**Background**
A firm that rents therapy equipment to clinics and sports clubs needs a motorised rehabilitation leg press. The patient sits and pushes a separate moving footplate with each leg. The machine resists or drives each leg and shows its force. Units travel by van, change site often and are used all day by strangers.

**Goals**
- Resist or drive 1,500 N per leg, both together, at the ball of the foot, at 0.35 m/s or more.
- Foot travel of at least 350 mm at the middle of the plate.
- A powered seat with at least 400 mm of adjustment, for a 160 kg patient.
- The force reading must not depend on where the foot stands.
- At least 150 mm always stays free between footplate and seat. After a power cut the patient can still be freed.
- Worn and electrical parts are reached on site with hand tools, without lifting off the main covers.

**Constraints**
- 150 machines a year, at a build cost of about €12,000, with €25,000 for all tooling.
- At most 2,600 mm long and 1,500 mm high; it rolls through an 800 mm door. Mass at most 270 kg.
- Loads: 3,000 N on the backrest, 800 N down on a hand grip, 1,600 N on the step, 800 N on any side cover that a foot can reach, 200 N on the screen.
- An ordinary 230 V, 10 A socket; medical electrical safety to IEC 60601-1; indoor use, wiped with disinfectant.
- It carries the firm's 24.5 inch panel computer: 5.6 kg, VESA 100 with M4 threads, 24 V.
- The maker is a small metal fabricator. Two fitters assemble each machine, and large moulds are beyond the tooling budget.

---

## What 1,500 N per leg asks for

Two legs push 3,000 N, and the backrest returns it, so the load runs in a loop from footplate through frame to seat. The floor carries only weight. At 0.4 m/s each leg exchanges about 600 W with its drive, in both directions: in concentric training the patient puts power in. Two such drives must share one 10 A socket.

## Levers, not tracks

A footplate could run on a straight track. With 350 mm of travel plus a carriage, that track would lie at foot height, where the patient climbs in. I choose two levers, 328 mm apart, pivoted 195 mm above the floor. Everything that slides then lies low, under covers.

The plate's middle is about 640 mm from the pivot, so a 35° swing gives 390 mm of travel. The ball of the foot is 700 mm up the lever, so 1,500 N asks 1,050 N m.

## Finding 1,050 N m in a narrow machine

The obvious drive is a motor and gearbox on the pivot. Between the inner pivot cheeks there are 234 mm, and two 190 mm motors end to end need 380 mm before any gearbox. Gearboxes for this torque would also weigh on the cost target.

Instead, a 1 kW catalogue servo (3.2 N m at 3,000 rpm) turns a 25 x 10 ball screw through a 24:48 toothed belt. A 310 mm link pushes the lever 300 mm from its pivot.

- **Torque:** the nut moves at least 5.9 mm per degree, so the ratio is 5.9 x 36 x 2 = 425:1. Full load asks 1,050 / (425 x 0.87) = 2.8 N m.
- **Speed:** in mid-swing the ratio is about 477:1. 33°/s is 5.5 rpm, or 2,620 rpm at the motor, and gives 0.4 m/s at the ball of the foot.
- **Screw:** 1,050 N m / 0.338 m = 3.1 kN, taken by two angular-contact bearings at the belt end.
- **Guides:** two blocks 78 mm apart take the link's tilting moment, about 4 kN on one block against 27.8 kN static.
- **Pivot:** link and foot give at most 4.6 + 1.5 = 6.1 kN on two 6206 bearings, each good for about 11 kN static.

The drives are limited to twice their rated torque, which puts about 7 kN in the screw. Buffers, then steel posts, stop the carriage at both ends.

## Measuring the foot wherever it stands

A strain gauge on the lever would read a heel push lower than a toe push. Each footplate therefore stands on one single-point load cell, which reads force and not moment. Its bracket clears the lever's cover by 5 mm, so no force bypasses the cell.

The lever's core is two 4 mm steel cheeks with two webs. The rear web runs up to the head and closes the box there, because an off-centre foot twists it. I estimate 110 MPa at the front web's lower end, to be tested. A weld ends there and every push loads it, so its fatigue life in all-day use must be worked out first.

## A seat on a post through a slot

The seat runs 440 mm on two rails 250 mm apart. A 100 W worm gearmotor turns a Tr20x4 screw at 300 rpm, which gives 20 mm/s. For the rated 1,000 N it needs 1,000 x 0.004 / (2π x 0.36) = 1.8 N m, and the motor gives 2.2. At 36% efficiency the screw locks itself, so there is no brake to buy.

The housing's slot is 64 mm wide, so the post is a 100 x 50 x 4 tube with its long side fore and aft. 3,000 N on the backrest's middle gives 1,890 N m at its foot, about 76 MPa in S355. Two short box arms carry the backrest's moment into the post.

The handle is 28 x 5 tube. 800 N on a grip gives 128 N m of bending and 193 N m of torsion at the support, or 118 MPa combined.

## Slots that must not catch fingers

Each lever carries a curved shield about its pivot, which closes the housing's slot to 6 mm at each side, at every angle, and passes 5 mm under a rib. Two bellows close the seat's slot, and pressure-sensitive strips at its ends stop the seat.

Full seat travel and full lever travel together would leave under 150 mm between heel rim and cushion. Cutting the seat's travel to the 400 mm asked for would just restore that gap, with almost nothing in reserve on either. Three switches and the safety relay bar only that corner, the seat's last 80 mm with the lever's last 10°, and about 190 mm stays free.

## Covers for 150 a year

Moulds for housings about a metre long would swallow the tooling budget. The housings are 2 mm aluminium, laser-cut, rolled and welded, so they have flat sides and single curves. Steel would add 3 m² x 2 mm x 5.15 g/cm³ = 31 kg, and the mass limit leaves 270 - 242 = 28 kg.

The four side pods are deeply shaped, so they are vacuum-formed ABS on single-sided tools, with 3° of draft. ABS alone would not carry a foot; aluminium angles lie 0.5 mm under the pods' tops and are meant to take the 800 N.

The frame is welded from 80 x 40 x 3 steel tube. Its bearing faces are milled after welding, so weld distortion does not reach the rails. The drive bases are milled aluminium, with the rail's face and both block seats cut in one set-up.

## Power in, power back

An isolation transformer separates both drives and the 24 V supply from the mains. At 14 kg it lies low, under the step. Each drive draws at most 0.92 kW, so the machine stays at 2.1 kW, or 9.1 A. The price is that peak torque is available only up to half speed.

A full concentric push returns 605 x 0.87 x 0.9 = 474 W per leg, and half of that on average. It goes to a 400 W resistor under its own fan, with a thermostat.

A 24 V battery and a sprung switch in the step's side free the patient: one way lifts both lever brakes, the other runs the seat back. The brakes' relay pulls in through the seat's zone switch, so in the seat's last 80 mm the brakes hold until it has been run back.

Mains and low voltage run in separate ducts. Long runs are tied to the cross tubes, and each lever's sensor cable loops at the pivot to take the swing. The screen's cable runs inside its pole.

## Two fitters, and a technician later

The frame is open from above. Both lever drives are built on the bench and bolted in whole; levers follow, then the bolted cage with the electrics. Each housing is wired on the bench, lowered on and plugged in through a side window; only the strips' leads plug in under the step. The seat drops through its slot, is pushed back onto two dowels and bolted from below.

For service, four screws release a pod and open the windows to belt and motor, with the servo drive just above. Two screws behind the left step panel free the step, which lifts out over the tray.

## Check against the brief

The model that follows does not yet have five things that this section calls for, the sheet under the pods' ends, stiffer angles beside it, the removable side step, lower limits in the drives and the slowing of a lever before its resistor overheats, and all hold up its release.

- **Force and speed:** met by calculation, 1,500 N per leg at 0.4 m/s (0.35 asked).
- **Foot travel:** met, 390 mm (350 asked). **Seat travel:** met, 440 mm (400 asked).
- **Patient of 160 kg:** the seat is rated for it; to be proof-loaded.
- **Reading independent of foot position:** to be tested.
- **150 mm free:** met, about 190 mm under power, at the price of the barred corner. With the brakes lifted, a lever could be pulled into it by hand, so the release holds the brakes until the seat has been run back out of its last 80 mm. A lever pulled onto its steel posts still has 11 mm of carriage travel, 11 / 5.9 = 1.9° or 15 mm at the heel, so 190 - 15 = 175 mm then stays free without power.
- **Release after a power cut:** provided; to be tested.
- **Service:** to be tested, since the servo drives stand just above their windows and are changed from below. A foot pad must be peeled off to reach its plate's screws.
- **Size:** met, about 2,330 x 705 x 1,341 mm, within 2,600 x 800 x 1,500.
- **Mass:** the pieces add up to about 242 kg. That is under 270 kg, but the side step, the sheet under the pods' ends and the stiffer angles come on top; to be weighed with them.
- **Backrest:** post 76 MPa, and an estimated 108 MPa in the back supports; to be tested. Both drives at their peak would push 6.7 kN and give 243 MPa there, and S355's 470 MPa of tensile strength is only 1.9 times that, not the 2.5 that a patient's support needs. The peak must be cut to 1.5 times the rated torque. **Grip:** met by calculation, 118 MPa, and about 140 at the grip's outer end, a factor of 470 / 140 = 3.4.
- **Step:** one 20 x 30 beam alone sees 1,600 N x 442 mm / 4 / 3,000 mm³ = 59 MPa. Welding softens this alloy, so it is to be tested. It keeps about 165 MPa of tensile strength, 2.8 times the stress, where a patient's support needs at least 2.5; a beam 12 mm thick would see 98 MPa and keep only 1.7 times.
- **Side covers:** missed at the pods' rounded ends, which have no angle under them. Over the angles, an estimated 80 MPa and 1.5 mm of sink; to be tested, but welded 5052 yields at about 80 MPa and the housing's side sees as much as the angles, so they must first get more knees, each backed behind that side. Bare ABS fails a foot at the ends, so sheet bent to their curve must be welded to the housing there too; its thickness and mass, and what backs the housing's 2 mm side behind it, have to be worked out.
- **Screen:** 33 MPa in the pole and 61 MPa in the cage beam for a pull at its middle. A pull at its side also turns the pole, which two M5 screws hold; to be tested.
- **Socket:** met at 230 V, 9.1 A of 10. Missed with the mains 10% low, 2,100 / 207 = 10.1 A, so each drive's 0.92 kW limit must fall with the voltage; a full push takes 0.82 kW. **IEC 60601-1**, and disinfectant on paint, plastics and vinyl: to be tested.
- **Panel computer:** met, VESA 100 plate with M4 screws, and a 24 V feed.
- **Cost and tooling:** not costed; both must be priced against €12,000 and €25,000 before release. Catalogue servos and screws, welded sheet and single-sided forming tools serve them.

Two weak spots remain. The electrics, their cables and the step's frame put the tread 290 mm up, a real climb for a weak patient. A removable step 290 / 2 = 145 mm high, with a handrail, must halve it, on the left only, because on the right a foot would strike the release switch; how it locks to the frame has to be worked out. Repeated pushes well above 1,500 N at full speed can exceed the resistors' 400 W, and the thermostat will then stop the drive. The controller must slow the lever before that; how has to be worked out.

design.py (build123d, millimetres) builds the pieces and their assembly, and ends with product, the parts list, where each made piece names the folder of its shop programs. Part 1 of 6:

FILE: design.py
"""Motorised rehabilitation leg press: two servo-driven foot levers and a powered seat.

x runs from the nose to the tail, z up from the floor; the patient's left is -y.
Side outlines are lists of (x, z, corner radius), or of (x, z, radius) circles that a taut line goes round.
"""
from functools import cache
from math import acos, atan2, cos, degrees, hypot, pi, radians, sin, sqrt, tan

from build123d import *


# ---------------------------------------------------------------- housings
HALF, SKIN = 255, 2  # half width, sheet thickness
SKIRT_Z, NOTCH_Z, FRONT_TOP, REAR_TOP, TREAD_Z, TREAD_T = 60, 92, 637, 398, 290, 4
DECK_Z = TREAD_Z - TREAD_T
NOSE_FOOT, NOSE_TOP, SLOPE_TOP, STEP_X0, SEAM_X, STEP_X1, TAIL_X = 54, -10, 518, 755, 950, 1207, 2328
TAIL_TOP, TAIL_KNEE = (2025, REAR_TOP), (TAIL_X, 274)
FRONT_LINE = [(110, SKIRT_Z, 0), (NOSE_FOOT, SKIRT_Z, 50), (NOSE_TOP, FRONT_TOP, 80), (SLOPE_TOP, FRONT_TOP, 60), (STEP_X0, TREAD_Z, 0)]
REAR_LINE = [(STEP_X1, TREAD_Z, 0), (1252, REAR_TOP, 50), (*TAIL_TOP, 60), (*TAIL_KNEE, 65), (TAIL_X, SKIRT_Z, 65), (2252, SKIRT_Z, 0)]
FRONT_NOTCH, REAR_NOTCH = (155, 793), (1265, 2000)
NOSE_LEAN = degrees(atan2(NOSE_FOOT - NOSE_TOP, FRONT_TOP - SKIRT_Z))
SLOPE_LEAN = degrees(atan2(STEP_X0 - SLOPE_TOP, FRONT_TOP - TREAD_Z))
TAIL_SLOPE = degrees(atan2(REAR_TOP - TAIL_KNEE[1], TAIL_X - TAIL_TOP[0]))
HUMP_HALF, HUMP_Z, HUMP_X = 77, 466, 945
HUMP_LINE = [(STEP_X0 - (HUMP_Z - TREAD_Z) * tan(radians(SLOPE_LEAN)), HUMP_Z, 0), (HUMP_X, 384, 70), (HUMP_X, DECK_Z, 0)]
HUMP_FALL, HUMP_SEAM = degrees(atan2(HUMP_LINE[1][1] - HUMP_Z, HUMP_X - HUMP_LINE[0][0])), 2.2  # its band stops at the slope
HUMP_BAND_LINE = [(HUMP_LINE[0][0] + HUMP_SEAM * cos(radians(HUMP_FALL)), HUMP_Z + HUMP_SEAM * sin(radians(HUMP_FALL)), 0), *HUMP_LINE[1:]]
LEVER_SLOT_W, LEVER_SLOT_X0, LEVER_SLOT_X1 = 66, 425, 836
SEAT_SLOT, SEAT_SLOT_W, SEAT_SLOT_DEEP = (1293, 1874), 64, 40
SOFT_END, SLOT_PAD_T = 24, 15  # the metal ends so far behind the seat slot's soft rear edge, so no gap closes hard under 25
SAFETY_EDGE, REAR_EDGE_TURN, LEAD_NOTCH = (4, 38, 38), 55, (7, 8)  # thickness, height and reach of the strip switches that line the seat slot's ends
GUIDE, GUIDE_WALL, GUIDE_X = (15, 20), 2, (1245, 1945)  # two channels under the slot's lips, in which the bellows run
BELLOWS, FOLDS, CLOTH, BELLOWS_BLOCK, BELLOWS_SCREW_Y = (88, 14), 30, 0.4, 10, 39
TONGUE_T, TONGUE_W, TONGUE_H, TIE_HOLE = 5, (40, 22), 34, 9  # the bellows' inner ends stick to two tongues, which one screw draws against the post
FITTING_Y, SWITCH_Z, INLET_Z, FUSE_Z = 227, 290, 203, 155
SWITCH_CUT, INLET_D, INLET_FLANGE, INLET_HOLES, FUSE_D, STOP_D, STOP_X = (28, 26), 22, (34, 3), 26, 12, 22, 2180
PANEL_SCREWS = [(x, z) for x in (959, 1196) for z in (116, 231)]
SHELL_SCREW_Z = 135
FRONT_SHELL_SCREWS, REAR_SHELL_SCREWS = (300, 735), (1420, 1680, 2090)  # behind the pods
UPPER_SHELL_SCREW = (FRONT_SHELL_SCREWS[1], 222)  # with the one below, it takes the moment of the front pod's ledge into the frame
RELEASE_AT = (1078, 210)  # the switch that frees the patient, in the right step panel
POLE_SCREW_Z, EARTH_STUDS = (485, 545), [(95, 462), (130, 462)]
FRONT_WINDOWS = [[(95, 205, 15), (200, 205, 15), (200, 430, 15), (95, 430, 15)],  # to the belt, behind the pod
                 [(245, 185, 15), (660, 185, 15), (660, 232, 15), (478, 332, 15), (385, 332, 15), (385, 445, 15), (245, 445, 15)]]  # to the motor and its drive
REAR_WINDOW = [(1895, 185, 15), (2080, 185, 15), (2080, 245, 15), (1960, 288, 15), (1895, 288, 15)]  # to the seat's motor and the stop button's plug
RIB_H, STOP_RIBS, HUMP_FOOT, HUMP_SCREW_X = 30, 70, (130, 12, 12), 865
STIFFENER_T, SLOPE_RIB_Y, SLOPE_RIB_FOOT, GUSSET_X = 3, 95, (745, 770), range(1385, 1866, 120)  # they stand on the frame
GUSSET_CHORDS, EDGE_LEAD_Y, EDGE_LEAD_R = (28, 24, 30), 150, 8  # the metal over, beside and under a gusset's window, and its notch for a lead
SHIELD_GAP = 5  # between a lever's shield and the rib at the end of its slot: no finger enters

POD_DEPTH, POD_WALL, POD_EDGE, POD_DRAFT = 93, 3, 6, 3
FRONT_POD = [(123, 527, 86), (786, 167, 74), (143, 160, 67)]
REAR_POD = [(1312, 165, 72), (1808, 262, 106), (2185, 165, 72)]
FRONT_INSERT = [(131, 507, 36), (723, 181, 36), (163, 180, 35)]
REAR_INSERT = [(1340, 167, 22), (1810, 278, 40), (2166, 167, 22)]
FRONT_POD_SCREWS = [(122, 518), (428, 366), (718, 181), (155, 173)]
REAR_POD_SCREWS = [(1326, 167), (1810, 310), (2180, 167), (1753, 153)]
TRIM_GAP = 0.4  # between a formed shell's trimmed rim and what it covers
POD_POST_D, POD_POST_SPIGOT, POD_HOLE = 16, 8, 6
POD_FLARE = 2.5  # the draft opens the rim by so much
LEDGE, LEDGE_GAP, LEDGE_OVER = (87, 30), 0.5, 5  # an angle under each pod's top bears whoever steps on it
KNEE_H, KNEE_FOOT, KNEE_FALL = 150, 20, 3.5
KNEE_X = [(234, FRONT_SHELL_SCREWS[1] + 12), (GUSSET_X[0], GUSSET_X[3]), (GUSSET_X[4], REAR_SHELL_SCREWS[2] + 12)]  # each is backed by a deck gusset or a screw

# ---------------------------------------------------------------- screen
POLE_X, POLE_D, POLE_WALL, POLE_FOOT, POLE_KNEE, POLE_R, POLE_BEND = 183, 42.4, 2.6, 445, 1074, 115, 59
COLLAR_D, COLLAR_TOP_D, COLLAR_H, COLLAR_WALL = 117, 50, 54, 3
SCREEN_X, SCREEN_Z, SCREEN_W, SCREEN_H, SCREEN_DEEP, SCREEN_RIM = 326, 1160, 595, 361, 43, 14
SCREEN_BACK, PICTURE = (414, 182), (536, 304)
MOUNT_HOLE = 26  # for the screen's cable
MOUNT_W, MOUNT_T, MOUNT_Z, VESA = 136, 4, 1155, 100  # VESA MIS-D 100, M4

# ---------------------------------------------------------------- levers: u toward the patient, v up the lever, from the pivot
PIVOT_X, PIVOT_Z, LEVER_Y, LEVER_W = 775, 195, 164, 54
LEAN_MAX, SWING = 30, 35  # forward of upright at the far end; whole range
SIDES = {"left": (-1, LEAN_MAX), "right": (1, 7.5)}
SHIELD_R, SHIELD_TO = 542, 11
SHIELD_FROM, HORN_FROM, HORN = 50, 42, 20  # a narrow horn carries the shield on, so that it lies under its rib at every lean
SKIRT_R, SKIRT_TO, SKIRT_BLEND = 102, 77, 16  # an arc about the pivot keeps the slot in the tread shut
COVER_TOP, COVER_FACE, COVER_BACK, COVER_FOOT = 633, 91, 45, 55
COVER_SCREWS = [(0, 502), (0, 75)]
FOOT_U, FOOT_V, FOOT_L, FOOT_T, PAD_T = 95, 460, 350, 8, 2
FOOT_WIDEST, HEEL_HALF, FOOT_HALF, TOE_HALF, FOOT_R = 190, 72, 87, 53, 30
RIM_T, RIM_HEEL, RIM_END = 3, 42, 10
BRACKET, BRACKET_T, BRACKET_V = (64, 56), 15, 605
BRACKET_GAP = 5  # to the lever's cover, both ways: the peak push, the coats and the screws' play take 1.7 of it, so all force goes through the cell
COVER_STEP = BRACKET_V - BRACKET[1] / 2 - BRACKET_GAP
BALL_OF_FOOT = 240

# ---------------------------------------------------------------- seat
POST_X, POST, POST_WALL, POST_R = 1812, (100, 50), 4, 14
SEAT_TRAVEL = 440
SEAT_AT, SEAT_TILT, BACK_AT, BACK_LEAN = (1897, 517), 10, (1962, 565), 13  # where the cushions' boards lie
SEAT_FRONT, SEAT_REAR, SEAT_T = -400, -14, 66
SEAT_SHAPE = [(SEAT_FRONT, -208, 35), (SEAT_REAR, -190, 130), (SEAT_REAR, 190, 130), (SEAT_FRONT, 208, 35)]
BACK_FOOT, BACK_TOP, BACK_T = 2, 527, 72
BACK_SHAPE = [(-BACK_FOOT, -208, 55), (-BACK_FOOT, 208, 55), (-BACK_TOP, 180, 150), (-BACK_TOP, -180, 150)]
BOARD_T, VINYL, CUSHION_EDGE = 15, 1, 18
SUPPORT_T, SUPPORT_Y, SUPPORT_R, SUPPORT_FILL = 25, 79, 80, (50, 25)  # the bend's radius outside; inside, the leg and the blends of its fill
SEAT_DEPTHS, BACK_DEPTHS = [(-350, 12), (-190, 24), (-120, 40)], [(-130, 30), (-430, 12)]  # a support's depth along each board follows its moment
SEAT_ROOM, BACK_ROOM, TRAY_WALL, TRAY_INSET, TRAY_DRAFT, TRAY_EDGE = 36, 30, 4, 7, 25, 12
BACK_SCREW_Y, BACK_SCREW_X, STUB_W, STUB_T = 111, (-129, -399), 32, 6
SEAT_SCREWS = [(x, s * BACK_SCREW_Y) for x in (-325, -175) for s in (-1, 1)]
BACK_SCREWS = [(x, s * BACK_SCREW_Y) for x in BACK_SCREW_X for s in (-1, 1)]
HANDLE_AT, HANDLE_TILT, HANDLE_D, HANDLE_WALL, HANDLE_HALF, HANDLE_R, HANDLE_L = (1926, 543), 13, 28, 5, 252, 110, 318
GRIP_D, GRIP_L, CAP_L, CAP_END, RING_L = 36, 142, 20, 4, 12

# ---------------------------------------------------------------- levelling castors
CASTOR_H, CASTOR_PLATE, CASTOR_PLATE_T, CASTOR_STEM, CASTOR_Y = 78, 65, 5, 12, 266
CASTORS = [(353, -1), (710, 1), (1369, -1), (1916, 1)]  # x, and 1 where the wheel is turned outward
WHEEL_D, WHEEL_W, WHEEL_TRAIL, PAD_OFFSET = 58, 30, 35, -20

# ---------------------------------------------------------------- frame
SILL_T, SILL_Y, FRONT_SILL, REAR_SILL = 12, (235, 312), (165, 785), (1272, 1976)
SILL_RAIL, SILL_SEAT, SILL_TIE = 12, 45, 20  # a rail at the outer edge; solid plate each side of a castor, and ties to the main tube
KERB_X, KERB_Y, KERB_BUFFER = (210, 450), 289, (45, 8)  # rubber buffers under the front sills
TUBE, TUBE_WALL, TUBE_R, MAIN_X = (80, 40), 3, 6, (125, 2125)
FRAME_Z = CASTOR_H + SILL_T  # underside of the tubes
CROSS_TOP, MAIN_TOP = FRAME_Z + TUBE[1], FRAME_Z + TUBE[0]
FRAME_GAP = 2  # between the frame and the sheet metal that goes over or into it; only the heads of spacer rivet nuts touch
FRAME_HALF = HALF - SKIN - FRAME_GAP
MAIN_Y = FRAME_HALF - TUBE[1] / 2
INNER = MAIN_Y - TUBE[1] / 2  # half the width between the main tubes
CROSS_X = (PIVOT_X, 1200, 1610, 2020)
BAR, BAR_WALL, BAR_R = 30, 2, 4  # square tube of the step and the cage
BAR_Y = FRAME_HALF - BAR / 2
STEP_T, STEP_RAIL, STEP_PLATE_X = 6, (785, 1211), (758, 1206)
STEP_Z = DECK_Z - STEP_T
STEP_BEAM_X, STEP_BEAM_T, STEP_PLAY = (975, 1180), 20, 2  # the beams lift out with the plate; two screws draw them against the left rail
SOCKET_D, SOCKET_WALL, SOCKET_Z = 48.3, 2.6, (440, 655)
CAGE_X, CAGE_BEAMS, CAGE_SCREW_Z = POLE_X + SOCKET_D / 2 + BAR / 2, (455, 595), 480
CAGE_FOOT, CAGE_BOLTS = (110, TUBE[1], 8), 76  # the cage is bolted on, so that the frame is open from above for the mill and for the drives
CAGE_PAD, CAGE_WASHER = (100, TUBE[1] - 2 * TUBE_R, 10), (8.4, 21, 4)
RIVET_NUT = {4: (6, 10), 5: (7, 11)}  # hole and length; they give tube and sheet a full thread
FLOOR_T, FLOOR_HALF, FRONT_FLOOR, REAR_FLOOR, FLOOR_EAR, FLOOR_SCREW_Y = 1.5, 205, (114, 822), (1154, 2248), 40, 150  # a floor drops out between the castors
FLOOR_HOLE, FLOOR_WASHER, FLOOR_GAP = 6.6, (4.3, 12, 1.6), 4  # the gap to the ribs that close nose and tail lets no finger in
CHEEK_T, CHEEK_GAP, CHEEK_R = 10, 74, 30

# ---------------------------------------------------------------- lever cores and pivots
HUB_D, HUB_L, PIVOT_BEARING = 76, 64, (30, 62, 16)
CORE_T, CORE_GAP, CORE_HALF, FRONT_WEB_L, REAR_WEB_V = 4, 25, 34, 195, 60
HEAD_T, HEAD_W, HEAD_V = 15, 46, (455, 545)
CELL, CELL_PAD, CELL_BOLTS, CELL_SPAN = (150, 38, 38), (45, 2), 25, 105  # a single-point cell: it reads the same wherever the foot stands
CELL_V = (BRACKET_V - CELL_SPAN, BRACKET_V)  # the middles of its fixed and its loaded end
HEAD_U = FOOT_U - BRACKET_T - CELL[2] - 2 * CELL_PAD[1]  # the face that the cell stands on
CABLE_HOLE, WEB_CABLE_X, CELL_CABLE_V = 14, 95, 426
CRANK_R, CRANK_ANGLE, PIN_D = 300, 12, 16
LINK_L, ROD_END_L, ROD_END_D, ROD_END_W, ROD_END_THREAD = 310, 64, 42, 24, 28  # the link is set by half turns of a rod end
ROD_END_SHANK, ROD_END_COLLAR = 22, (27, 8)  # ISO 12240-4 series K, size 16
SENSOR_R, SENSOR_SCREWS = 50, 20

# ---------------------------------------------------------------- lever drives
BASE_X, BASE_W, BASE_T, BASE_SEAT = (158, 678), 90, 15, 2
BASE_Z = CROSS_TOP + BASE_T
BEARER_X, BEARER, BASE_BOLT_Y, DOWEL_AT, DOWEL_D = (220, 617), (60, 16), 33, (19, 20), 8
BEARER_WINDOW = (38, 226)  # between the two bases, where little load passes
BEARER_LAND, DOWEL_SLOT = (BASE_W + 2, 1), (11, 8.05)  # milled into the bearers for a base; its rear dowel only sets its direction
SCREW_H = 65  # the ball screw's axis over the base
SCREW_Z, SCREW_D, LEAD = BASE_Z + SCREW_H, 25, 10
THRUST_X, THRUST_T, THRUST_BEARING, THRUST_BOLTS, SHIM = 170, 40, (20, 47, 14), 60, (37, 46.9, 0.5)
END_X, END_T, END_FOOT, END_BEARING = 627, 20, (45, 24), (15, 35, 11)
THRUST_FEET, END_FEET = (22, 66), (25, 66)
RAIL20, RAIL20_X, RAIL20_L, RAIL_PITCH = (20, 17.5), 218, 400, 60
BLOCK20, BLOCK20_HOLES, BLOCK20_STEEL = (77.5, 63, 30), (40, 53), (50.5, 44, 10)  # HGW20CC; the steel's length, its width under the flange, and the threads' depth
BLOCK20_SPAN = 78  # two blocks take the link's moment as a couple: 4 kN on one at the rated push (4400 km of life) and 9 kN at the drive's peak, of 27.8 kN static
CARRIAGE, CARRIAGE_PIN, EAR_W, EAR_R = (132, 86, 67), (-3, 91), CORE_GAP + 16, 18
NUT_D, NUT_L, NUT_FLANGE, NUT_FLANGE_T, NUT_PCD = 40, 73, 62, 12, 51
BUFFER_D, BUFFER_L, BUFFERS = 20, 25, [(-35, 12), (35, 12)]
STOP_POST_L, STOP_POSTS = 20, [(-34, -18), (34, -18)]  # the carriage meets them when the buffers have given a fifth, before any other part strikes
LIMIT, LIMIT_SPOT, LIMIT_HOLES, LIMIT_SINK = (32, 12, 16), 11, [(-11, 0), (-1, 0)], 3  # it senses at its side, so far from its middle toward its tip
LIMIT_X, LIMIT_Y = (240, 597), 30  # 2 from the guide blocks' steel, under their flanges; they trip 3 past the working range and 3 before the buffers
ZONE_SWITCH, ZONE_HOLES, ZONE_GAP, ZONE_LEAN = (44, 18, 28), [(-15, 0), (15, 0)], 6, 5  # on the main tube; it sees the carriage's side from this lean back
BELT_PITCH, BELT_W, BELT_L, TEETH, PULLEY_X, PULLEY_W = 5, 25, 400, (24, 48), 125, 33
PULLEY_HUB, PULLEY_HUB_X = (40, 9), 119  # the screw pulley's set screw lies clear of the belt
MOTOR_FLANGE, MOTOR_PILOT, MOTOR_PCD, MOTOR_SHAFT, MOTOR_PLATE_T = 80, 70, 90, (19, 40), 8
BELT_GUARD_H, BELT_GUARD_WALL, BELT_GUARD_DRAFT, BELT_GUARD_POSTS = 45, 2, 3, [(55, -14), (55, 14)]
MOTOR_NM, DRIVE_EFFICIENCY = 3.2, 0.87  # a 1 kW servo motor at 3000 rpm

# ---------------------------------------------------------------- seat drive
RAIL25, RAIL25_X, RAIL25_L, TRACK, WHEELBASE = (23, 22), 1185, 820, 250, 250
BLOCK25, BLOCK25_HOLES, BLOCK25_STEEL = (84, 48, 40), (35, 35), (58, 48, 8)  # HGH25CA
RAIL_BEARER, RAIL_BEARER_X = (25, 24), (1175, 2015)
RAIL_Z = CROSS_TOP + RAIL_BEARER[1]
SLED_Z, SLED_T, SLED_L, SLED_W = RAIL_Z + BLOCK25[2], 11, 334, 304  # skimmed from 12 after welding
SLED_CHEEK_T, SLED_CHEEK_H, CHEEK_Y = 8, 40, 34
POST_FOOT, POST_BOLTS, POST_BOLT_HOLE = (190, 60, 20), (144, 40), 12  # the foot passes through the housing's slot, and is bolted from below
POST_FOOT_WINDOW = (84, 28)  # inside the post
POST_DOWELS = [(POST_FOOT[0] / 2, y) for y in (-18, 18)]  # the foot is pushed back onto them: they locate it, and take the patient's push
PAD_PLATE_T, PAD_PLATE_W, FRONT_PAD, REAR_PAD = 11, 84, (1195, 1240), (1990, 2112)  # skimmed from 12 with the rails' bearers
UNIT_H, FLOAT_X, FIXED_X, FLOAT_T, FIXED_T, UNIT_HOLES = 28, 1222, 2014, 20, 27, (15, 54)  # BF15 and BK15
SPINDLE_Z, SPINDLE_D, SPINDLE_LEAD = CROSS_TOP + PAD_PLATE_T + UNIT_H, 20, 4
HANGER, HANGER_SCREWS, SEAT_NUT_D, SEAT_NUT_SCREWS = (40, 128, 50), (20, 108), 30, 27
COUPLING_X, COUPLING_D, COUPLING_L = 2048, 30, 40
ANGLE_T, ANGLE_FOOT, ANGLE_H, GEARBOX_SCREWS = 4, 50, 68, [(y, z) for y in (-26, 26) for z in (-6, 24)]
ANGLE_SCREWS = [(2078, -30), (2078, 30)]
HOOD_X, HOOD_T, HOOD_SCREW_X = (2029, 2101), 1.5, (2045, 2092)  # over the coupling
LUG_T, LUG_Y, LUG_H, LUG_BUFFER, LUG_LIMIT = 10, (50, 92), 100, 62, 86
FLAG_L, FLAG_W, FLAG_GAP = 20, 16, 2  # the carriage's tongues slide past the limit switches, and trip them 3 before the buffers
ZONE_SEAT, ZONE_LUG_X = -360, 1234  # a third tongue covers a third switch from this place forward

# ---------------------------------------------------------------- electrics
PANEL_T, PANEL_HALF, PANEL_Z, PANEL_FIX_Y = 6, 122, (292, 612), 112
TRAY_X, TRAY_Z, TRAY_T, TRAY_H, TRAY_FIX = (826, 1150), 95, 2, 55, [(870, 135), (1110, 135)]
TRAY_HALF = INNER - FRAME_GAP
EARTH_Y, TRAY_EARTH, WASHER_T = 147, (880, 8), 0.6  # the earth studs' seats are kept bare, and a serrated washer lies under each lug
CLIP_LIFT, LEVER_CLIP, LOOP_CLIP, SIDE_RUN = 2, (-22, 135), (PIVOT_X, 70), INNER - 10
TAB, TAB_T = 12, 3  # the units' fixing tabs
# units: width, height and depth, and 0 or 1 for tabs at the sides or at the ends
SERVO_DRIVE, TERMINALS, FILTER, RELAY, EARTH_BAR = (55, 150, 140, 0), (36, 80, 40, 1), (46, 110, 42, 1), (45, 110, 105, 1), (14, 98, 16, 1)
BRAKE_RELAY = (30, 90, 60, 1)
SUPPLY, SEAT_DRIVER, BATTERY, RESISTOR = (98, 160, 38, 1), (90, 64, 34, 0), (76, 130, 40, 1), (250, 80, 20, 0)
MAINS_SOCKET, TAIL_SOCKET, TAIL_SOCKET_X, SOCKET_NOSE, PLUG = (36, 36, 24, 1), (40, 28, 28, 0), 1990, (22, 12), (14, 22, 40)  # a plug's nose, grip and length
FILTER_TERMINAL, FILTER_TERMINAL_Y = (32, 12, 6), 45
TRANSFORMER, TRANSFORMER_AT, TRANSFORMER_THREAD = (200, 100), (945, 105), 18
ON_PANEL = {"Servo drive": (SERVO_DRIVE, [(-68, 525), (68, 525)]), "Terminal block": (TERMINALS, [(0, 525)]), "Mains filter": (FILTER, [(50, 372)]),
            "Mains socket": (MAINS_SOCKET, [(100, 372)]), "Earth bar": (EARTH_BAR, [(0, 385)]), "Safety relay": (RELAY, [(-88, 365)]),
            "Brake relay": (BRAKE_RELAY, [(-42, 372)])}
ON_TRAY = {"Power supply": (SUPPLY, [(1098, -105)]), "Seat driver": (SEAT_DRIVER, [(985, -160)]), "Release battery": (BATTERY, [(1100, 110)])}
FAN_AT, FAN, FAN_T, FAN_HOLES = (880, -155), 80, 25, 71.5
RESISTORS, RESISTOR_LEADS = [(405, -55), (405, 55)], [(556, -78), (556, 78), (556, 0)]  # each under a fan; the third lead is the earth
RACK_X, RACK_HALF, RACK_Z, RACK_T, RACK_LEG = (264, 568), 100, 103, 1, 24  # the resistors' bracket: 12 over the floor, on four narrow legs that pass little heat
RACK_EARTH, FLOOR_EARTH = (556, -32), (705, 8)
SHROUD_X, SHROUD_HALF, SHROUD_Z, SHROUD_T, SHROUD_FOOT = (256, 576), 114, 139, 1.5, 18  # it leads the fans' air over them, under their bracket, and out through the floor
VENT, VENTS = (80, 6), [(x, s * y) for x in (345, 465) for y in (7, 21, 35, 49) for s in (-1, 1)]
CARRIER_T, CARRIER_Z, CARRIER_W, CARRIER_NECK, CARRIER_TAB = 3, 250, 90, (44, 430), 24  # from the drive panel to the tray; narrow between the motors
DUCT, DUCT_WALL, DUCT_X, DUCT_Y = (40, 25), 1.5, (460, 815), 22  # low voltage on the left, mains on the right
BOARD_THICK, STANDOFF_D, STANDOFF_L = 1.6, 4.2, 10
CONTROLLER, CONTROLLER_HOLES, CONTROLLER_AT = (120, 80), (110, 70), (930, -62)
UPPER_PLUGS, LOWER_PLUGS = [(40 - 20 * k, 28) for k in range(5)], [(20 * k - 30, -28) for k in range(4)]  # on the controller
AMPLIFIER, AMPLIFIER_HOLES, AMPLIFIER_AT, AMPLIFIER_PLUG_Y = (70, 38), 60, 155, 11.5
T_NUT_D, T_NUT_FLANGE = 10, 22


# ================================================================ outlines and features
PITCH = {3: 0.5, 4: 0.7, 5: 0.8, 6: 1, 8: 1.25, 10: 1.5}
CLEAR = {3: 3.4, 4: 4.5, 5: 5.5, 6: 6.6, 8: 9, 10: 11}
SUNK_D = 2.3  # a countersink's diameter over the screw's
ON = (Align.CENTER, Align.CENTER, Align.MIN)
UNDER = (Align.CENTER, Align.CENTER, Align.MAX)
FROM_X = (Align.MIN, Align.CENTER, Align.CENTER)
CUT = Mode.SUBTRACT


def polar(r, angle):
    return r * cos(radians(angle)), r * sin(radians(angle))


def grid(a, b):
    """The four corners of an a x b pattern of holes."""
    return [(i * a / 2, j * b / 2) for i in (-1, 1) for j in (-1, 1)]


def run(corners, closed=False):
    """Lines and tangent arcs through (x, y, radius) corners."""
    at, n, bends = [Vector(c[0], c[1]) for c in corners], len(corners), []
    for k, (p, (_, _, r)) in enumerate(zip(at, corners)):
        if not r:
            bends.append((p, None, p))
            continue
        a, b = (at[k - 1] - p).normalized(), (at[(k + 1) % n] - p).normalized()
        half = acos(a.dot(b)) / 2
        bends.append((p + a * (r / tan(half)), p + (a + b).normalized() * (r / sin(half) - r), p + b * (r / tan(half))))
    edges = []
    for k, (start, mid, end) in enumerate(bends):
        if mid is not None:
            edges.append(Edge.make_three_point_arc(start, mid, end))
        if (closed or k < n - 1) and (bends[(k + 1) % n][0] - end).length > 1e-6:
            edges.append(Edge.make_line(end, bends[(k + 1) % n][0]))
    return edges


def shifted(corners, by, closed=False):
    """The same run of corners, moved to its left."""
    at, n, out = [Vector(c[0], c[1]) for c in corners], len(corners), []
    for k, (p, (_, _, r)) in enumerate(zip(at, corners)):
        a = (p - at[k - 1] if closed or k else at[1] - p).normalized()
        b = (at[(k + 1) % n] - p).normalized() if closed or k < n - 1 else a
        q = p + Vector(-a.Y - b.Y, a.X + b.X) * (by / (1 + a.dot(b)))
        out.append((q.X, q.Y, r and r - by * (1 if a.cross(b).Z > 0 else -1)))
    return out


def upward(edges):
    face = Face(Wire(edges))
    return face if face.normal_at().Z > 0 else Face(Wire([e.reversed(reconstruct=True) for e in edges[::-1]]))


def outline(corners, inset=0):
    """The face inside a closed run of corners; to take an inset, they go anticlockwise."""
    return upward(run(shifted(corners, inset, True) if inset else corners, True))


def strip(corners, t):
    """The edge view of a sheet: thickness t on the right of the run."""
    return outline([*corners, *shifted(corners, -t)[::-1]])


def taut(circles, inset=0):
    """The face inside a taut line round (x, y, radius) circles, taken clockwise."""
    rings, edges = [(Vector(x, y), r - inset) for x, y, r in circles], []
    leave = [degrees(atan2((q - p).Y, (q - p).X) + acos((r - s) / (q - p).length)) for (p, r), (q, s) in zip(rings, rings[1:] + rings[:1])]
    for k, ((p, r), (q, s)) in enumerate(zip(rings, rings[1:] + rings[:1])):
        a, b = leave[k - 1], leave[k]
        edges.append(Edge.make_three_point_arc(*(p + Vector(polar(r, t)) for t in (a, a - (a - b) % 360 / 2, b))))
        edges.append(Edge.make_line(p + Vector(polar(r, b)), q + Vector(polar(s, b))))
    return upward(edges)


def turned(profile, axis=Axis.Z):
    """Revolves (radius, length) points about z, or about x."""
    points = [Vector(r, 0, a) if axis == Axis.Z else Vector(a, 0, r) for r, a in profile]
    revolve(Face(Wire.make_polygon(points)), axis)


def holes(spots, d, depth=None, on=Plane.XY):
    """Holes that go down from a plane; without a depth, right through."""
    with Locations(*[on.location * Pos(*s) for s in spots]):
        Hole(d / 2, depth)


def tapped(spots, d, depth, on):
    """Blind threads, drilled three pitches deeper."""
    holes(spots, d, depth, on)
    holes(spots, round(d - PITCH[d], 1), depth + 3 * PITCH[d], on)


def sunk(spots, d, on):
    """Through holes for ISO 10642 countersunk screws."""
    with Locations(*[on.location * Pos(*s) for s in spots]):
        CounterSinkHole(CLEAR[d] / 2, SUNK_D * d / 2, counter_sink_angle=90)


def lead_in(spot, d, on, size=1):
    """The chamfer at the mouth of a bore."""
    with Locations(on.location * Pos(*spot)):
        Cone(d / 2, d / 2 + size, size, align=UNDER, mode=CUT)


def facing(origin, normal, x_dir=None):
    """A plane on a face: its z points out of the work, where a screw's head lies."""
    return Plane(origin, x_dir or ((0, 1, 0) if abs(normal[0]) > 0.5 else (1, 0, 0)), normal)


def side(y):
    """Stands a side outline up in the product; its thickness goes from y toward -y."""
    return Pos(0, y, 0) * Rot(90, 0, 0)


def both_sides(outer, t):
    """The left and right places of a side plate whose outer face is at +-outer."""
    return [side(t - outer), side(outer)]


def nose(z):
    return facing((NOSE_FOOT - (z - SKIRT_Z) * tan(radians(NOSE_LEAN)), FITTING_Y, z), (-cos(radians(NOSE_LEAN)), 0, -sin(radians(NOSE_LEAN))))


STOP_AT = Pos(STOP_X, 0, REAR_TOP - (STOP_X - TAIL_TOP[0]) * tan(radians(TAIL_SLOPE))) * Rot(0, TAIL_SLOPE, 0)
SEAT = Pos(SEAT_AT[0], 0, SEAT_AT[1]) * Rot(0, SEAT_TILT, 0)  # z out of the cushion, x to the rear
BACK = Pos(BACK_AT[0], 0, BACK_AT[1]) * Rot(0, BACK_LEAN - 90, 0) * Rot(0, 0, 180)  # z out of the cushion, x downward
HANDLE = Pos(HANDLE_AT[0], 0, HANDLE_AT[1]) * Rot(0, HANDLE_TILT, 0)
LEVERS = [Pos(PIVOT_X, s * LEVER_Y, PIVOT_Z) * Rot(0, -lean, 0) * Rot(90, 0, 0) for s, lean in SIDES.values()]  # x is u, y is v
FOOT = Plane((FOOT_U, FOOT_V, 0), (0, 1, 0), (1, 0, 0)).location  # on a lever: x from heel to toe, z toward the sole


def crank_pin(lean):
    z, x = polar(CRANK_R, lean + CRANK_ANGLE)
    return PIVOT_X - x, PIVOT_Z + z


PIN_Z = BASE_Z + BLOCK20[2] + CARRIAGE_PIN[1]


def carriage_x(lean):
    x, z = crank_pin(lean)
    return x - sqrt(LINK_L ** 2 - (z - PIN_Z) ** 2) - CARRIAGE_PIN[0]


ZONE_X, ZONE_Y = round(carriage_x(ZONE_LEAN) + CARRIAGE[0] / 2), LEVER_Y + CARRIAGE[1] / 2 + ZONE_GAP + ZONE_SWITCH[1] / 2


# ================================================================ housings: aluminium sheet, corner-welded and ground
SHELL_HOLE = 6.6  # for M5: the play takes up the welded frame's errors
INLET_SCREWS = grid(INLET_HOLES, INLET_HOLES)
NOSE_HOLES = [(INLET_Z, [(0, 0)], INLET_D + 0.4), (INLET_Z, INLET_SCREWS, CLEAR[3]), (FUSE_Z, [(0, 0)], FUSE_D + 0.4)]


def make_front_side():
    with BuildPart() as plate:
        with BuildSketch():
            a, b = FRONT_NOTCH
            add(outline([*FRONT_LINE[1:], (STEP_X0, DECK_Z, 0), (SEAM_X, DECK_Z, 0), (SEAM_X, SKIRT_Z, 0),
                         (b, SKIRT_Z, 3), (b, NOTCH_Z, 3), (a, NOTCH_Z, 3), (a, SKIRT_Z, 3)]))
            for window in FRONT_WINDOWS:
                add(outline(window), mode=CUT)
            with Locations((POLE_X, sum(POLE_SCREW_Z) / 2)):
                SlotCenterToCenter(POLE_SCREW_Z[1] - POLE_SCREW_Z[0], 30, rotation=90, mode=CUT)  # reaches the pole's screws
        extrude(amount=SKIN)
        holes(FRONT_POD_SCREWS, POD_POST_SPIGOT + 0.2)
        holes([*[(x, SHELL_SCREW_Z) for x in FRONT_SHELL_SCREWS], (CAGE_X, CAGE_SCREW_Z), UPPER_SHELL_SCREW], SHELL_HOLE)
        holes(EARTH_STUDS, CLEAR[5])
    return plate.part


def make_front_band():
    with BuildPart() as band:
        with BuildSketch(Plane.XZ):
            add(strip(FRONT_LINE, SKIN))
        extrude(amount=HALF - SKIN, both=True)
        with Locations(*[(LEVER_SLOT_X0, s * LEVER_Y, FRONT_TOP) for s in (-1, 1)]):
            Box(FRONT_TOP, LEVER_SLOT_W, 2 * FRONT_TOP, align=FROM_X, mode=CUT)
        holes([(POLE_X, 0)], SOCKET_D + 6, SKIN, Plane.XY.offset(FRONT_TOP))
        with Locations(nose(SWITCH_Z)):
            Box(*SWITCH_CUT, 4 * SKIN, mode=CUT)
        for z, spots, d in NOSE_HOLES:
            holes(spots, d, 2 * SKIN, nose(z).offset(1))
    return band.part


def make_hump_side():
    with BuildPart() as plate:
        with BuildSketch():
            add(outline([*HUMP_LINE, (STEP_X0 + TREAD_T * tan(radians(SLOPE_LEAN)), DECK_Z, 0)]))
        extrude(amount=SKIN)
    return plate.part


def make_hump_band():
    with BuildPart() as band:
        with BuildSketch(Plane.XZ):
            add(strip(HUMP_BAND_LINE, SKIN))
        extrude(amount=HUMP_HALF - SKIN, both=True)
    return band.part


HUMP_FOOT_Y = HUMP_HALF - SKIN - HUMP_FOOT[1] / 2
HUMP_SCREWS = [(HUMP_SCREW_X, s * HUMP_FOOT_Y) for s in (-1, 1)]


def make_hump_foot():
    """Takes a screw from under the step plate, on the bench; the hump lifts out with the plate."""
    with BuildPart() as foot:
        Box(*HUMP_FOOT, align=ON)
        holes([(0, 0)], 5)
    return foot.part


RIB_SHAPE = [(SKIN - HALF, 0, 0), (SKIN - HALF, -RIB_H, 5), (HALF - SKIN, -RIB_H, 5), (HALF - SKIN, 0, 0)]
SLOT_RIB_Z = PIVOT_Z + round(sqrt((SHIELD_R + SHIELD_GAP) ** 2 - (PIVOT_X - LEVER_SLOT_X0) ** 2))


def make_housing_rib():
    with BuildPart() as rib:
        with BuildSketch():
            add(outline(RIB_SHAPE))
        extrude(amount=SKIN)
    return rib.part


def make_slot_rib():
    """Closes the front ends of the levers' slots, down to the shields."""
    with BuildPart() as rib:
        with BuildSketch():
            add(outline(RIB_SHAPE))
            with Locations(*[(s * LEVER_Y, SLOT_RIB_Z - FRONT_TOP + SKIN - RIB_H / 2) for s in (-1, 1)]):
                RectangleRounded(LEVER_SLOT_W, RIB_H, 4, mode=CUT)
        extrude(amount=SKIN)
    return rib.part


def make_slope_rib():
    """Backs the panel between the levers, and stands on the pivot's cross tube."""
    line = [(LEVER_SLOT_X0, FRONT_TOP, 0), *FRONT_LINE[-2:]]
    skin, free = shifted(line, -SKIN), shifted(line, -SKIN - RIB_H)
    with BuildPart() as rib:
        with BuildSketch():
            add(outline([*skin, (skin[-1][0], STEP_Z - 10, 0), (SLOPE_RIB_FOOT[1], CROSS_TOP, 0), (SLOPE_RIB_FOOT[0], CROSS_TOP, 0), (*free[-1][:2], 30), *free[1::-1]]))
        extrude(amount=STIFFENER_T)
    return rib.part


GUIDE_TOP = REAR_TOP - SKIN - SEAT_SLOT_DEEP
GUIDE_Z = GUIDE_TOP - GUIDE[1]


def make_deck_gusset():
    """Carries the rear housing's top from the slot's lip to a main tube; its toe, inside the tube, takes the thrust."""
    lip, top, wall, toe = SEAT_SLOT_W / 2 + SKIN, REAR_TOP - SKIN, HALF - SKIN, INNER - 1
    head, heel = Vector(SEAT_SLOT_W / 2 + GUIDE[0], GUIDE_Z), Vector(toe - 15, MAIN_TOP + 5)
    over, beside, under = GUSSET_CHORDS
    way = (heel - head).normalized()
    edge = head + Vector(-way.Y, way.X) * under
    upper, lower = edge + way * ((top - over - edge.Y) / way.Y), edge + way * ((wall - beside - edge.X) / way.X)
    with BuildPart() as gusset:
        with BuildSketch():
            add(outline([(lip, top, 4), (wall, top, 4), (wall, MAIN_TOP, 0), (toe, MAIN_TOP, 0), (toe, MAIN_TOP - 15, 4), (toe - 15, MAIN_TOP - 15, 4),
                         (heel.X, heel.Y, 10), (head.X, head.Y, 0), (head.X, GUIDE_TOP, 0), (lip, GUIDE_TOP, 0)]))
            add(outline([(upper.X, upper.Y, 12), (lower.X, lower.Y, 12), (lower.X, upper.Y, 12)]), mode=CUT)
            with Locations((EDGE_LEAD_Y, top - 1)):
                Circle(EDGE_LEAD_R, mode=CUT)
        extrude(amount=STIFFENER_T)
    return gusset.part


def make_rear_side():
    with BuildPart() as plate:
        with BuildSketch():
            a, b = REAR_NOTCH
            add(outline([*REAR_LINE[:-1], (b, SKIRT_Z, 3), (b, NOTCH_Z, 3), (a, NOTCH_Z, 3), (a, SKIRT_Z, 3), (STEP_X1, SKIRT_Z, 0)]))
            add(outline(REAR_WINDOW), mode=CUT)
        extrude(amount=SKIN)
        holes(REAR_POD_SCREWS, POD_POST_SPIGOT + 0.2)
        holes([(x, SHELL_SCREW_Z) for x in REAR_SHELL_SCREWS], SHELL_HOLE)
    return plate.part


SLOT_R, SLOT_START, SLOT_END = SEAT_SLOT_W / 2 - 4, SEAT_SLOT[0] - SAFETY_EDGE[0], SEAT_SLOT[1] + SOFT_END
SLOT_CORNERS = [(x, s * SEAT_SLOT_W / 2, SLOT_R) for x, s in ((SLOT_START, -1), (SLOT_END, -1), (SLOT_END, 1), (SLOT_START, 1))]
SLOT_LIP_LINE = [(SLOT_START, -0.25, 0), *SLOT_CORNERS[:2], (SLOT_END, -0.25, 0)]


def make_rear_band():
    with BuildPart() as band:
        with BuildSketch(Plane.XZ):
            add(strip(REAR_LINE, SKIN))
        extrude(amount=HALF - SKIN, both=True)
        with BuildSketch(Plane.XY.offset(REAR_TOP)):
            add(outline(SLOT_CORNERS))
        extrude(amount=-2 * SKIN, mode=CUT)
        holes([(0, 0)], STOP_D + 0.4, 2 * SKIN, Plane(STOP_AT).offset(1))
    return band.part


def make_slot_lip():
    """Half of the wall that lines the seat's slot and stiffens its edge; the notches let the safety edges' leads out."""
    with BuildPart() as lip:
        with BuildSketch():
            add(strip(SLOT_LIP_LINE, SKIN))
        extrude(amount=SEAT_SLOT_DEEP)
        with Locations((0, 0, SEAT_SLOT_DEEP / 2)):
            Box(2 * TAIL_X, *LEAD_NOTCH, mode=CUT)
    return lip.part


def make_slot_pad():
    """Two lie behind the rear safety edge, and give way while the seat stops."""
    t = SAFETY_EDGE[0]
    with BuildPart() as pad:
        with BuildSketch():
            add(outline(SLOT_CORNERS))
            with Locations((SEAT_SLOT[1] + t, 0)):
                RectangleRounded(4 * SEAT_SLOT_W, SEAT_SLOT_W + 2 * t, SLOT_R + t, align=(Align.MAX, Align.CENTER), mode=CUT)
            with Locations((SEAT_SLOT[1] - SLOT_R / 3, 0)):
                Rectangle(SEAT_SLOT_W, SEAT_SLOT_W, align=FROM_X[:2], mode=Mode.INTERSECT)
        extrude(amount=SLOT_PAD_T)
    return pad.part


def make_safety_edge():
    """A bought strip switch: whatever the post presses against it stops the seat."""
    t, height, reach = SAFETY_EDGE
    with BuildPart() as edge:
        with BuildSketch():
            add(strip([(SLOT_START + reach, -SEAT_SLOT_W / 2, 0), SLOT_CORNERS[0], SLOT_CORNERS[3], (SLOT_START + reach, SEAT_SLOT_W / 2, 0)], t))
        extrude(amount=height)
    return edge.part


def make_rear_safety_edge():
    t, height, _ = SAFETY_EDGE
    tangent = SLOT_R * tan(radians(REAR_EDGE_TURN / 2))
    corner, (across, back) = SEAT_SLOT_W / 2 - SLOT_R + tangent, polar(tangent + 0.5, REAR_EDGE_TURN)
    with BuildPart() as edge:
        with BuildSketch():
            add(strip([(SEAT_SLOT[1] - back, -corner - across, 0), (SEAT_SLOT[1], -corner, SLOT_R), (SEAT_SLOT[1], corner, SLOT_R), (SEAT_SLOT[1] - back, corner + across, 0)], t))
        extrude(amount=height)
    return edge.part


GUIDE_SCREW_X = (GUIDE_X[0] + BELLOWS_BLOCK / 2, GUIDE_X[1] - BELLOWS_BLOCK / 2)
GUIDE_L, GUIDE_Y = GUIDE_X[1] - GUIDE_X[0], SEAT_SLOT_W / 2 + GUIDE[0]
GUIDE_HOLES, GUIDE_UNDERSIDE = [(x - sum(GUIDE_X) / 2, GUIDE_Y - BELLOWS_SCREW_Y) for x in GUIDE_SCREW_X], Plane.XZ.offset(GUIDE[1] / 2)


def make_bellows_guide():
    """A channel with its back at z = 0; y is up."""
    with BuildPart() as channel:
        Box(GUIDE_L, GUIDE[1], GUIDE[0], align=ON)
        with Locations((0, 0, GUIDE_WALL)):
            Box(GUIDE_L, GUIDE[1] - 2 * GUIDE_WALL, GUIDE[0], align=ON, mode=CUT)
        holes(GUIDE_HOLES, CLEAR[4], 2 * GUIDE_WALL, GUIDE_UNDERSIDE)
    return channel.part


BELLOWS_Z, BELLOWS_FEET, TIE_H = GUIDE_Z + GUIDE_WALL, [(BELLOWS_BLOCK / 2, s * BELLOWS_SCREW_Y) for s in (-1, 1)], TONGUE_H - 8
BELLOWS_L = [abs(x - POST_X) - POST[0] / 2 - TONGUE_T - BELLOWS_BLOCK for x in GUIDE_X]


def bellows(length):
    """A bought way cover, between its block and its tongue."""
    (width, height), end = BELLOWS, 1
    step = (length - 2 * end) / FOLDS / 2
    thick = CLOTH * hypot(step, height) / step
    fold = [(end + k * step, (height - thick) * (k % 2)) for k in range(2 * FOLDS + 1)]
    with BuildPart() as cover:
        with BuildSketch(Plane.XZ):
            Polygon(*fold, *[(x, z + thick) for x, z in fold[::-1]], align=None)
            with Locations((0, 0), (length - end, 0)):
                Rectangle(end, height, align=Align.MIN)
        extrude(amount=width / 2, both=True)
    return cover.part


def make_front_bellows():
    return bellows(BELLOWS_L[0])


def make_rear_bellows():
    return bellows(BELLOWS_L[1])


def make_bellows_block():
    """Closes the guides at one end, and holds a bellows."""
    with BuildPart() as block:
        with Locations((BELLOWS_BLOCK / 2, 0)):
            Box(BELLOWS_BLOCK, *BELLOWS, align=ON)
        holes(BELLOWS_FEET, 4)
    return block.part


def bellows_tongue(tie_hole):
    foot, neck = (w / 2 for w in TONGUE_W)
    half = [(foot, 0, 2), (foot, BELLOWS[1], 2), (neck, BELLOWS[1], 2), (neck, TONGUE_H, 4)]
    with BuildPart() as tongue:
        with BuildSketch():
            add(outline([*half, *[(-x, y, r) for x, y, r in half[::-1]]]))
        extrude(amount=TONGUE_T)
        holes([(0, TIE_H)], tie_hole)
    return tongue.part


def make_front_tongue():
    return bellows_tongue(CLEAR[5])


def make_rear_tongue():
    return bellows_tongue(5)


def step_panel(switches):
    with BuildPart() as panel:
        with BuildSketch():
            add(outline([(SEAM_X + 1.5, SKIRT_Z, 1), (STEP_X1 - 1.5, SKIRT_Z, 1), (STEP_X1 - 1.5, DECK_Z, 1), (SEAM_X + 1.5, DECK_Z, 1)]))
        extrude(amount=SKIN)
        holes(PANEL_SCREWS, CLEAR[4])
        if switches:
            holes(switches, STOP_D + 0.4)
    return panel.part


def make_step_panel():
    return step_panel([])


def make_right_step_panel():
    return step_panel([RELEASE_AT])


def make_tread():
    """Self-adhesive; it lies between the housing's sides, and lifts out with the step plate."""
    with BuildPart() as tread:
        with BuildSketch():
            with Locations((STEP_X0, 0)):
                Rectangle(STEP_PLATE_X[1] - STEP_X0, 2 * (HALF - SKIN) - 1, align=FROM_X[:2])
                Rectangle(2 * (HUMP_X + 0.5 - STEP_X0), 2 * HUMP_HALF + 1, mode=CUT)
            with Locations(*[(STEP_X0, s * LEVER_Y) for s in (-1, 1)]):
                RectangleRounded(2 * (LEVER_SLOT_X1 - STEP_X0), LEVER_SLOT_W, 5, mode=CUT)
        extrude(amount=TREAD_T)
    return tread.part

def pod_body(circles, wall, hand):
    """A pod's outer body, or the room in it; the open side is at z = 0. The right one is the left one's mirror image."""
    circles = circles if hand < 0 else [(-x, z, r) for x, z, r in circles[::-1]]
    with BuildPart() as body:
        with BuildSketch():
            add(taut(circles, wall - POD_FLARE))
        extrude(amount=POD_DEPTH - wall, taper=POD_DRAFT)
        fillet(body.edges().group_by(Axis.Z)[-1], POD_EDGE - wall)
    return body.part


def pod(circles, screws, hand):
    with BuildPart() as shell:
        add(pod_body(circles, 0, hand))
        add(pod_body(circles, POD_WALL, hand), mode=CUT)
        split(bisect_by=Plane.XY.offset(TRIM_GAP))
        holes([(-hand * x, z) for x, z in screws], POD_HOLE, 2 * POD_WALL, Plane.XY.offset(POD_DEPTH))
    return shell.part


def make_left_front_pod():
    return pod(FRONT_POD, FRONT_POD_SCREWS, -1)


def make_right_front_pod():
    return pod(FRONT_POD, FRONT_POD_SCREWS, 1)


def make_left_rear_pod():
    return pod(REAR_POD, REAR_POD_SCREWS, -1)


def make_right_rear_pod():
    return pod(REAR_POD, REAR_POD_SCREWS, 1)


def insert(circles, screws):
    with BuildPart() as plate:
        with BuildSketch():
            add(taut(circles))
        extrude(amount=SKIN)
        holes(screws, CLEAR[4])
    return plate.part


def make_front_insert():
    return insert(FRONT_INSERT, FRONT_POD_SCREWS)


def make_rear_insert():
    return insert(REAR_INSERT, REAR_POD_SCREWS)


POD_POST_L, POD_POST_THREAD = POD_DEPTH - POD_WALL, 10
POD_POST_PROFILE = [(POD_POST_SPIGOT / 2 - 0.4, -SKIN), (POD_POST_SPIGOT / 2, 0.4 - SKIN), (POD_POST_SPIGOT / 2, 0), (POD_POST_D / 2, 0),
                    (POD_POST_D / 2, POD_POST_L - 0.5), (POD_POST_D / 2 - 0.5, POD_POST_L)]


def make_pod_post():
    with BuildPart() as post:
        turned([(0, -SKIN), *POD_POST_PROFILE, (0, POD_POST_L)])
        tapped([(0, 0)], 4, POD_POST_THREAD, Plane.XY.offset(POD_POST_L))
    return post.part


def ledge_line(a, b):
    """The ends of a ledge's underside, at the housing: it follows the pod's top from one of its circles to the next."""
    p, q = Vector(a[:2]), Vector(b[:2])
    out = degrees(atan2((q - p).Y, (q - p).X) + acos((a[2] - b[2]) / (q - p).length))
    return [at + Vector(polar(r + POD_FLARE - POD_WALL - LEDGE_GAP - SKIN, out)) for at, r in ((p, a[2]), (q, b[2]))]


LEDGE_LINES = [ledge_line(*FRONT_POD[:2]), ledge_line(*REAR_POD[:2]), ledge_line(*REAR_POD[1:])]
LEDGE_L = [round((b - a).length) + 2 * LEDGE_OVER for a, b in LEDGE_LINES]
LEDGE_SECTION = [(0, SKIN, 0), (LEDGE[0], SKIN, 2 * SKIN), (LEDGE[0], SKIN - LEDGE[1], 0)]


def pod_ledge(length):
    """800 N anywhere on it sinks it 1.5 at most, and gives about 80 MPa in it and in the housing's side."""
    with BuildPart() as angle:
        with BuildSketch(Plane.YZ):
            add(strip(LEDGE_SECTION, SKIN))
        extrude(amount=length / 2, both=True)
    return angle.part


def make_front_pod_ledge():
    return pod_ledge(LEDGE_L[0])


def make_rear_pod_ledge():
    return pod_ledge(LEDGE_L[1])


def make_tail_pod_ledge():
    return pod_ledge(LEDGE_L[2])


def make_pod_knee():
    """Stands upright under a ledge, welded to it and to the housing's side; x points outward."""
    reach, lip = LEDGE[0] - SKIN - 0.3, LEDGE[1] - 4
    drop = reach * tan(radians(KNEE_FALL))
    with BuildPart() as knee:
        with BuildSketch():
            add(outline([(0, 0, 0), (0, -KNEE_H, 0), (KNEE_FOOT, -KNEE_H, 8), (reach - lip * tan(radians(POD_DRAFT)), -drop - lip, 0), (reach, -drop, 4)]))
        extrude(amount=STIFFENER_T)
    return knee.part


# ================================================================ screen and pole
POLE_TANGENT = POLE_R * tan(radians(POLE_BEND / 2))
POLE_ARM = (SCREEN_X - MOUNT_T - POLE_X) / sin(radians(POLE_BEND)) + POLE_D / 3  # as bent, before its end is cut upright


def make_pole():
    dz, dx = polar(POLE_ARM, POLE_BEND)
    with BuildPart() as pole:
        with BuildSketch(Plane.XY.offset(POLE_FOOT)):
            Circle(POLE_D / 2)
            Circle(POLE_D / 2 - POLE_WALL, mode=CUT)
        sweep(path=Plane.XZ * Wire(run([(0, POLE_FOOT, 0), (0, POLE_KNEE, POLE_R), (dx, POLE_KNEE + dz, 0)])))
        split(bisect_by=Plane.YZ.offset(SCREEN_X - MOUNT_T - POLE_X), keep=Keep.BOTTOM)
        holes([(0, z) for z in POLE_SCREW_Z], RIVET_NUT[5][0], POLE_D / 2, Plane.XZ.offset(POLE_D / 2))
    return pole.part


def make_screen_plate():
    with BuildPart() as plate:
        with BuildSketch():
            RectangleRounded(MOUNT_W, MOUNT_W, 10)
            Circle(MOUNT_HOLE / 2, mode=CUT)
        extrude(amount=MOUNT_T)
        holes(grid(VESA, VESA), CLEAR[4])
    return plate.part


def make_collar():
    bore, foot, top = POLE_D / 2 + 0.3, COLLAR_D / 2, COLLAR_TOP_D / 2
    with BuildPart() as collar:
        turned([(foot, 0), (foot, 2), (top, COLLAR_H), (bore, COLLAR_H), (bore, COLLAR_H - 10), (top + 2.5, COLLAR_H - 10), (foot - COLLAR_WALL, 0)])
    return collar.part


def make_screen():
    """Panel computer; z from its back toward the patient, y up."""
    with BuildPart() as case:
        with BuildSketch():
            with Locations((0, MOUNT_Z - SCREEN_Z)):
                RectangleRounded(*SCREEN_BACK, 22)
        with BuildSketch(Plane.XY.offset(SCREEN_DEEP - SCREEN_RIM)):
            RectangleRounded(SCREEN_W, SCREEN_H, 12)
        loft()
        with BuildSketch(Plane.XY.offset(SCREEN_DEEP - SCREEN_RIM)):
            RectangleRounded(SCREEN_W, SCREEN_H, 12)
        extrude(amount=SCREEN_RIM)
        fillet(case.edges().group_by(Axis.Z)[-1], 3)
        with Locations((0, 0, SCREEN_DEEP)):
            Box(*PICTURE, 3, align=UNDER, mode=CUT)
        back = facing((0, MOUNT_Z - SCREEN_Z, 0), (0, 0, -1))
        holes(grid(VESA, VESA), 4, 10, back)
        holes([(0, 0)], 34, 15, back)  # the plug's well
    return case.part


def make_screen_glass():
    with BuildPart() as glass:
        Box(*PICTURE, 2.5, align=ON)
    return glass.part


# ================================================================ lever covers and footplates
def on_shield(angle, along=0, r=SHIELD_R):
    """A point on the shield's tangent at that angle forward of the lever."""
    v, u = polar(r, angle)
    return -u + along * cos(radians(angle)), v + along * sin(radians(angle))


SHIELD_LINE = [(*on_shield(SHIELD_FROM, -10), 0),
               (*on_shield(SHIELD_TO, -SHIELD_R * tan(radians(SHIELD_FROM - SHIELD_TO) / 2)), SHIELD_R),
               (*on_shield(SHIELD_TO, 64), 55), (0, COVER_TOP, 60), (FOOT_U - BRACKET_T - BRACKET_GAP, COVER_TOP, 0)]
BLEND_V = sqrt((SKIRT_R + SKIRT_BLEND) ** 2 - (COVER_BACK + SKIRT_BLEND) ** 2)  # where the shin turns out into the skirt
SKIRT_FROM = degrees(atan2(COVER_BACK + SKIRT_BLEND, BLEND_V))
SKIRT_HALF = (SKIRT_TO - SKIRT_FROM) / 2
SHIN_LINE = [(COVER_FACE, FOOT_V + 12, 0), (COVER_FACE, 405, 70), (COVER_BACK, 355, 50),
             (COVER_BACK, BLEND_V - SKIRT_BLEND * tan(radians(90 - SKIRT_FROM) / 2), SKIRT_BLEND),
             (*on_shield(-SKIRT_FROM - SKIRT_HALF, 0, SKIRT_R / cos(radians(SKIRT_HALF))), SKIRT_R), (*on_shield(-SKIRT_TO, 5, SKIRT_R), 0)]


def make_lever_cover_side():
    with BuildPart() as plate:
        with BuildSketch():
            add(outline([*SHIELD_LINE, (SHIELD_LINE[-1][0], COVER_STEP, 0), (COVER_FACE, COVER_STEP, 0), *SHIN_LINE[1:], (COVER_BACK, COVER_FOOT, 10),
                         (-30, COVER_FOOT, 10), (*on_shield(HORN_FROM, -10, SHIELD_R - HORN), 10), (*on_shield(SHIELD_FROM, -10, SHIELD_R - HORN), 5)]))
        extrude(amount=SKIN)
        holes(COVER_SCREWS, CLEAR[4])
    return plate.part


def make_lever_shield_band():
    with BuildPart() as band:
        with BuildSketch():
            add(strip(SHIELD_LINE, SKIN))
        extrude(amount=LEVER_W / 2 - SKIN, both=True)
    return band.part


def make_lever_shin_band():
    with BuildPart() as band:
        with BuildSketch():
            add(strip(SHIN_LINE, SKIN))
        extrude(amount=LEVER_W / 2 - SKIN, both=True)
    return band.part


FOOT_SHAPE = [(0, -HEEL_HALF, FOOT_R), (FOOT_WIDEST, -FOOT_HALF, 60), (FOOT_L, -TOE_HALF, FOOT_R),
              (FOOT_L, TOE_HALF, FOOT_R), (FOOT_WIDEST, FOOT_HALF, 60), (0, HEEL_HALF, FOOT_R)]
FIXED_END_SCREWS, FOOT_SCREWS = ([(v - FOOT_V + a, b) for a, b in grid(CELL_BOLTS, CELL_BOLTS)] for v in CELL_V)
RIM_L = FOOT_WIDEST - 10
RIM_SLOPE = RIM_L - FOOT_R - 5
RIM_HALF = HEEL_HALF + (FOOT_HALF - HEEL_HALF) * RIM_L / FOOT_WIDEST
RIM_LINE = [(RIM_L, RIM_HALF, 0), FOOT_SHAPE[-1], FOOT_SHAPE[0], (RIM_L, -RIM_HALF, 0)]


def make_footplate():
    with BuildPart() as plate:
        with BuildSketch():
            add(outline(FOOT_SHAPE))
        extrude(amount=FOOT_T)
        sunk(FOOT_SCREWS, 8, Plane.XY.offset(FOOT_T))
    return plate.part


def make_heel_rim():
    """Stands round the heel, and falls toward the middle of the foot."""
    with BuildPart() as rim:
        with BuildSketch():
            add(strip(RIM_LINE, RIM_T))
        extrude(amount=RIM_HEEL)
        for s in (-1, 1):
            along = Vector(FOOT_WIDEST, s * (FOOT_HALF - HEEL_HALF)).normalized()
            with BuildSketch(Plane((RIM_L, s * RIM_HALF, 0), along, along.cross(Vector(0, 0, 1)))):
                Polygon((0, RIM_END), (0, RIM_HEEL), (-RIM_SLOPE, RIM_HEEL), align=None)
            extrude(amount=2 * RIM_T, both=True, mode=CUT)
    return rim.part


def make_foot_pad():
    """Self-adhesive; a wearing part, peeled off to reach the plate's screws."""
    with BuildPart() as pad:
        with BuildSketch():
            add(outline(FOOT_SHAPE, 0.5))
        extrude(amount=PAD_T)
    return pad.part


def make_plate_bracket():
    """Lies between the footplate and the load cell's loaded end."""
    with BuildPart() as block:
        with BuildSketch():
            RectangleRounded(BRACKET[1], BRACKET[0], 4)
        extrude(amount=BRACKET_T)
        holes(grid(CELL_BOLTS, CELL_BOLTS), CLEAR[8])
    return block.part
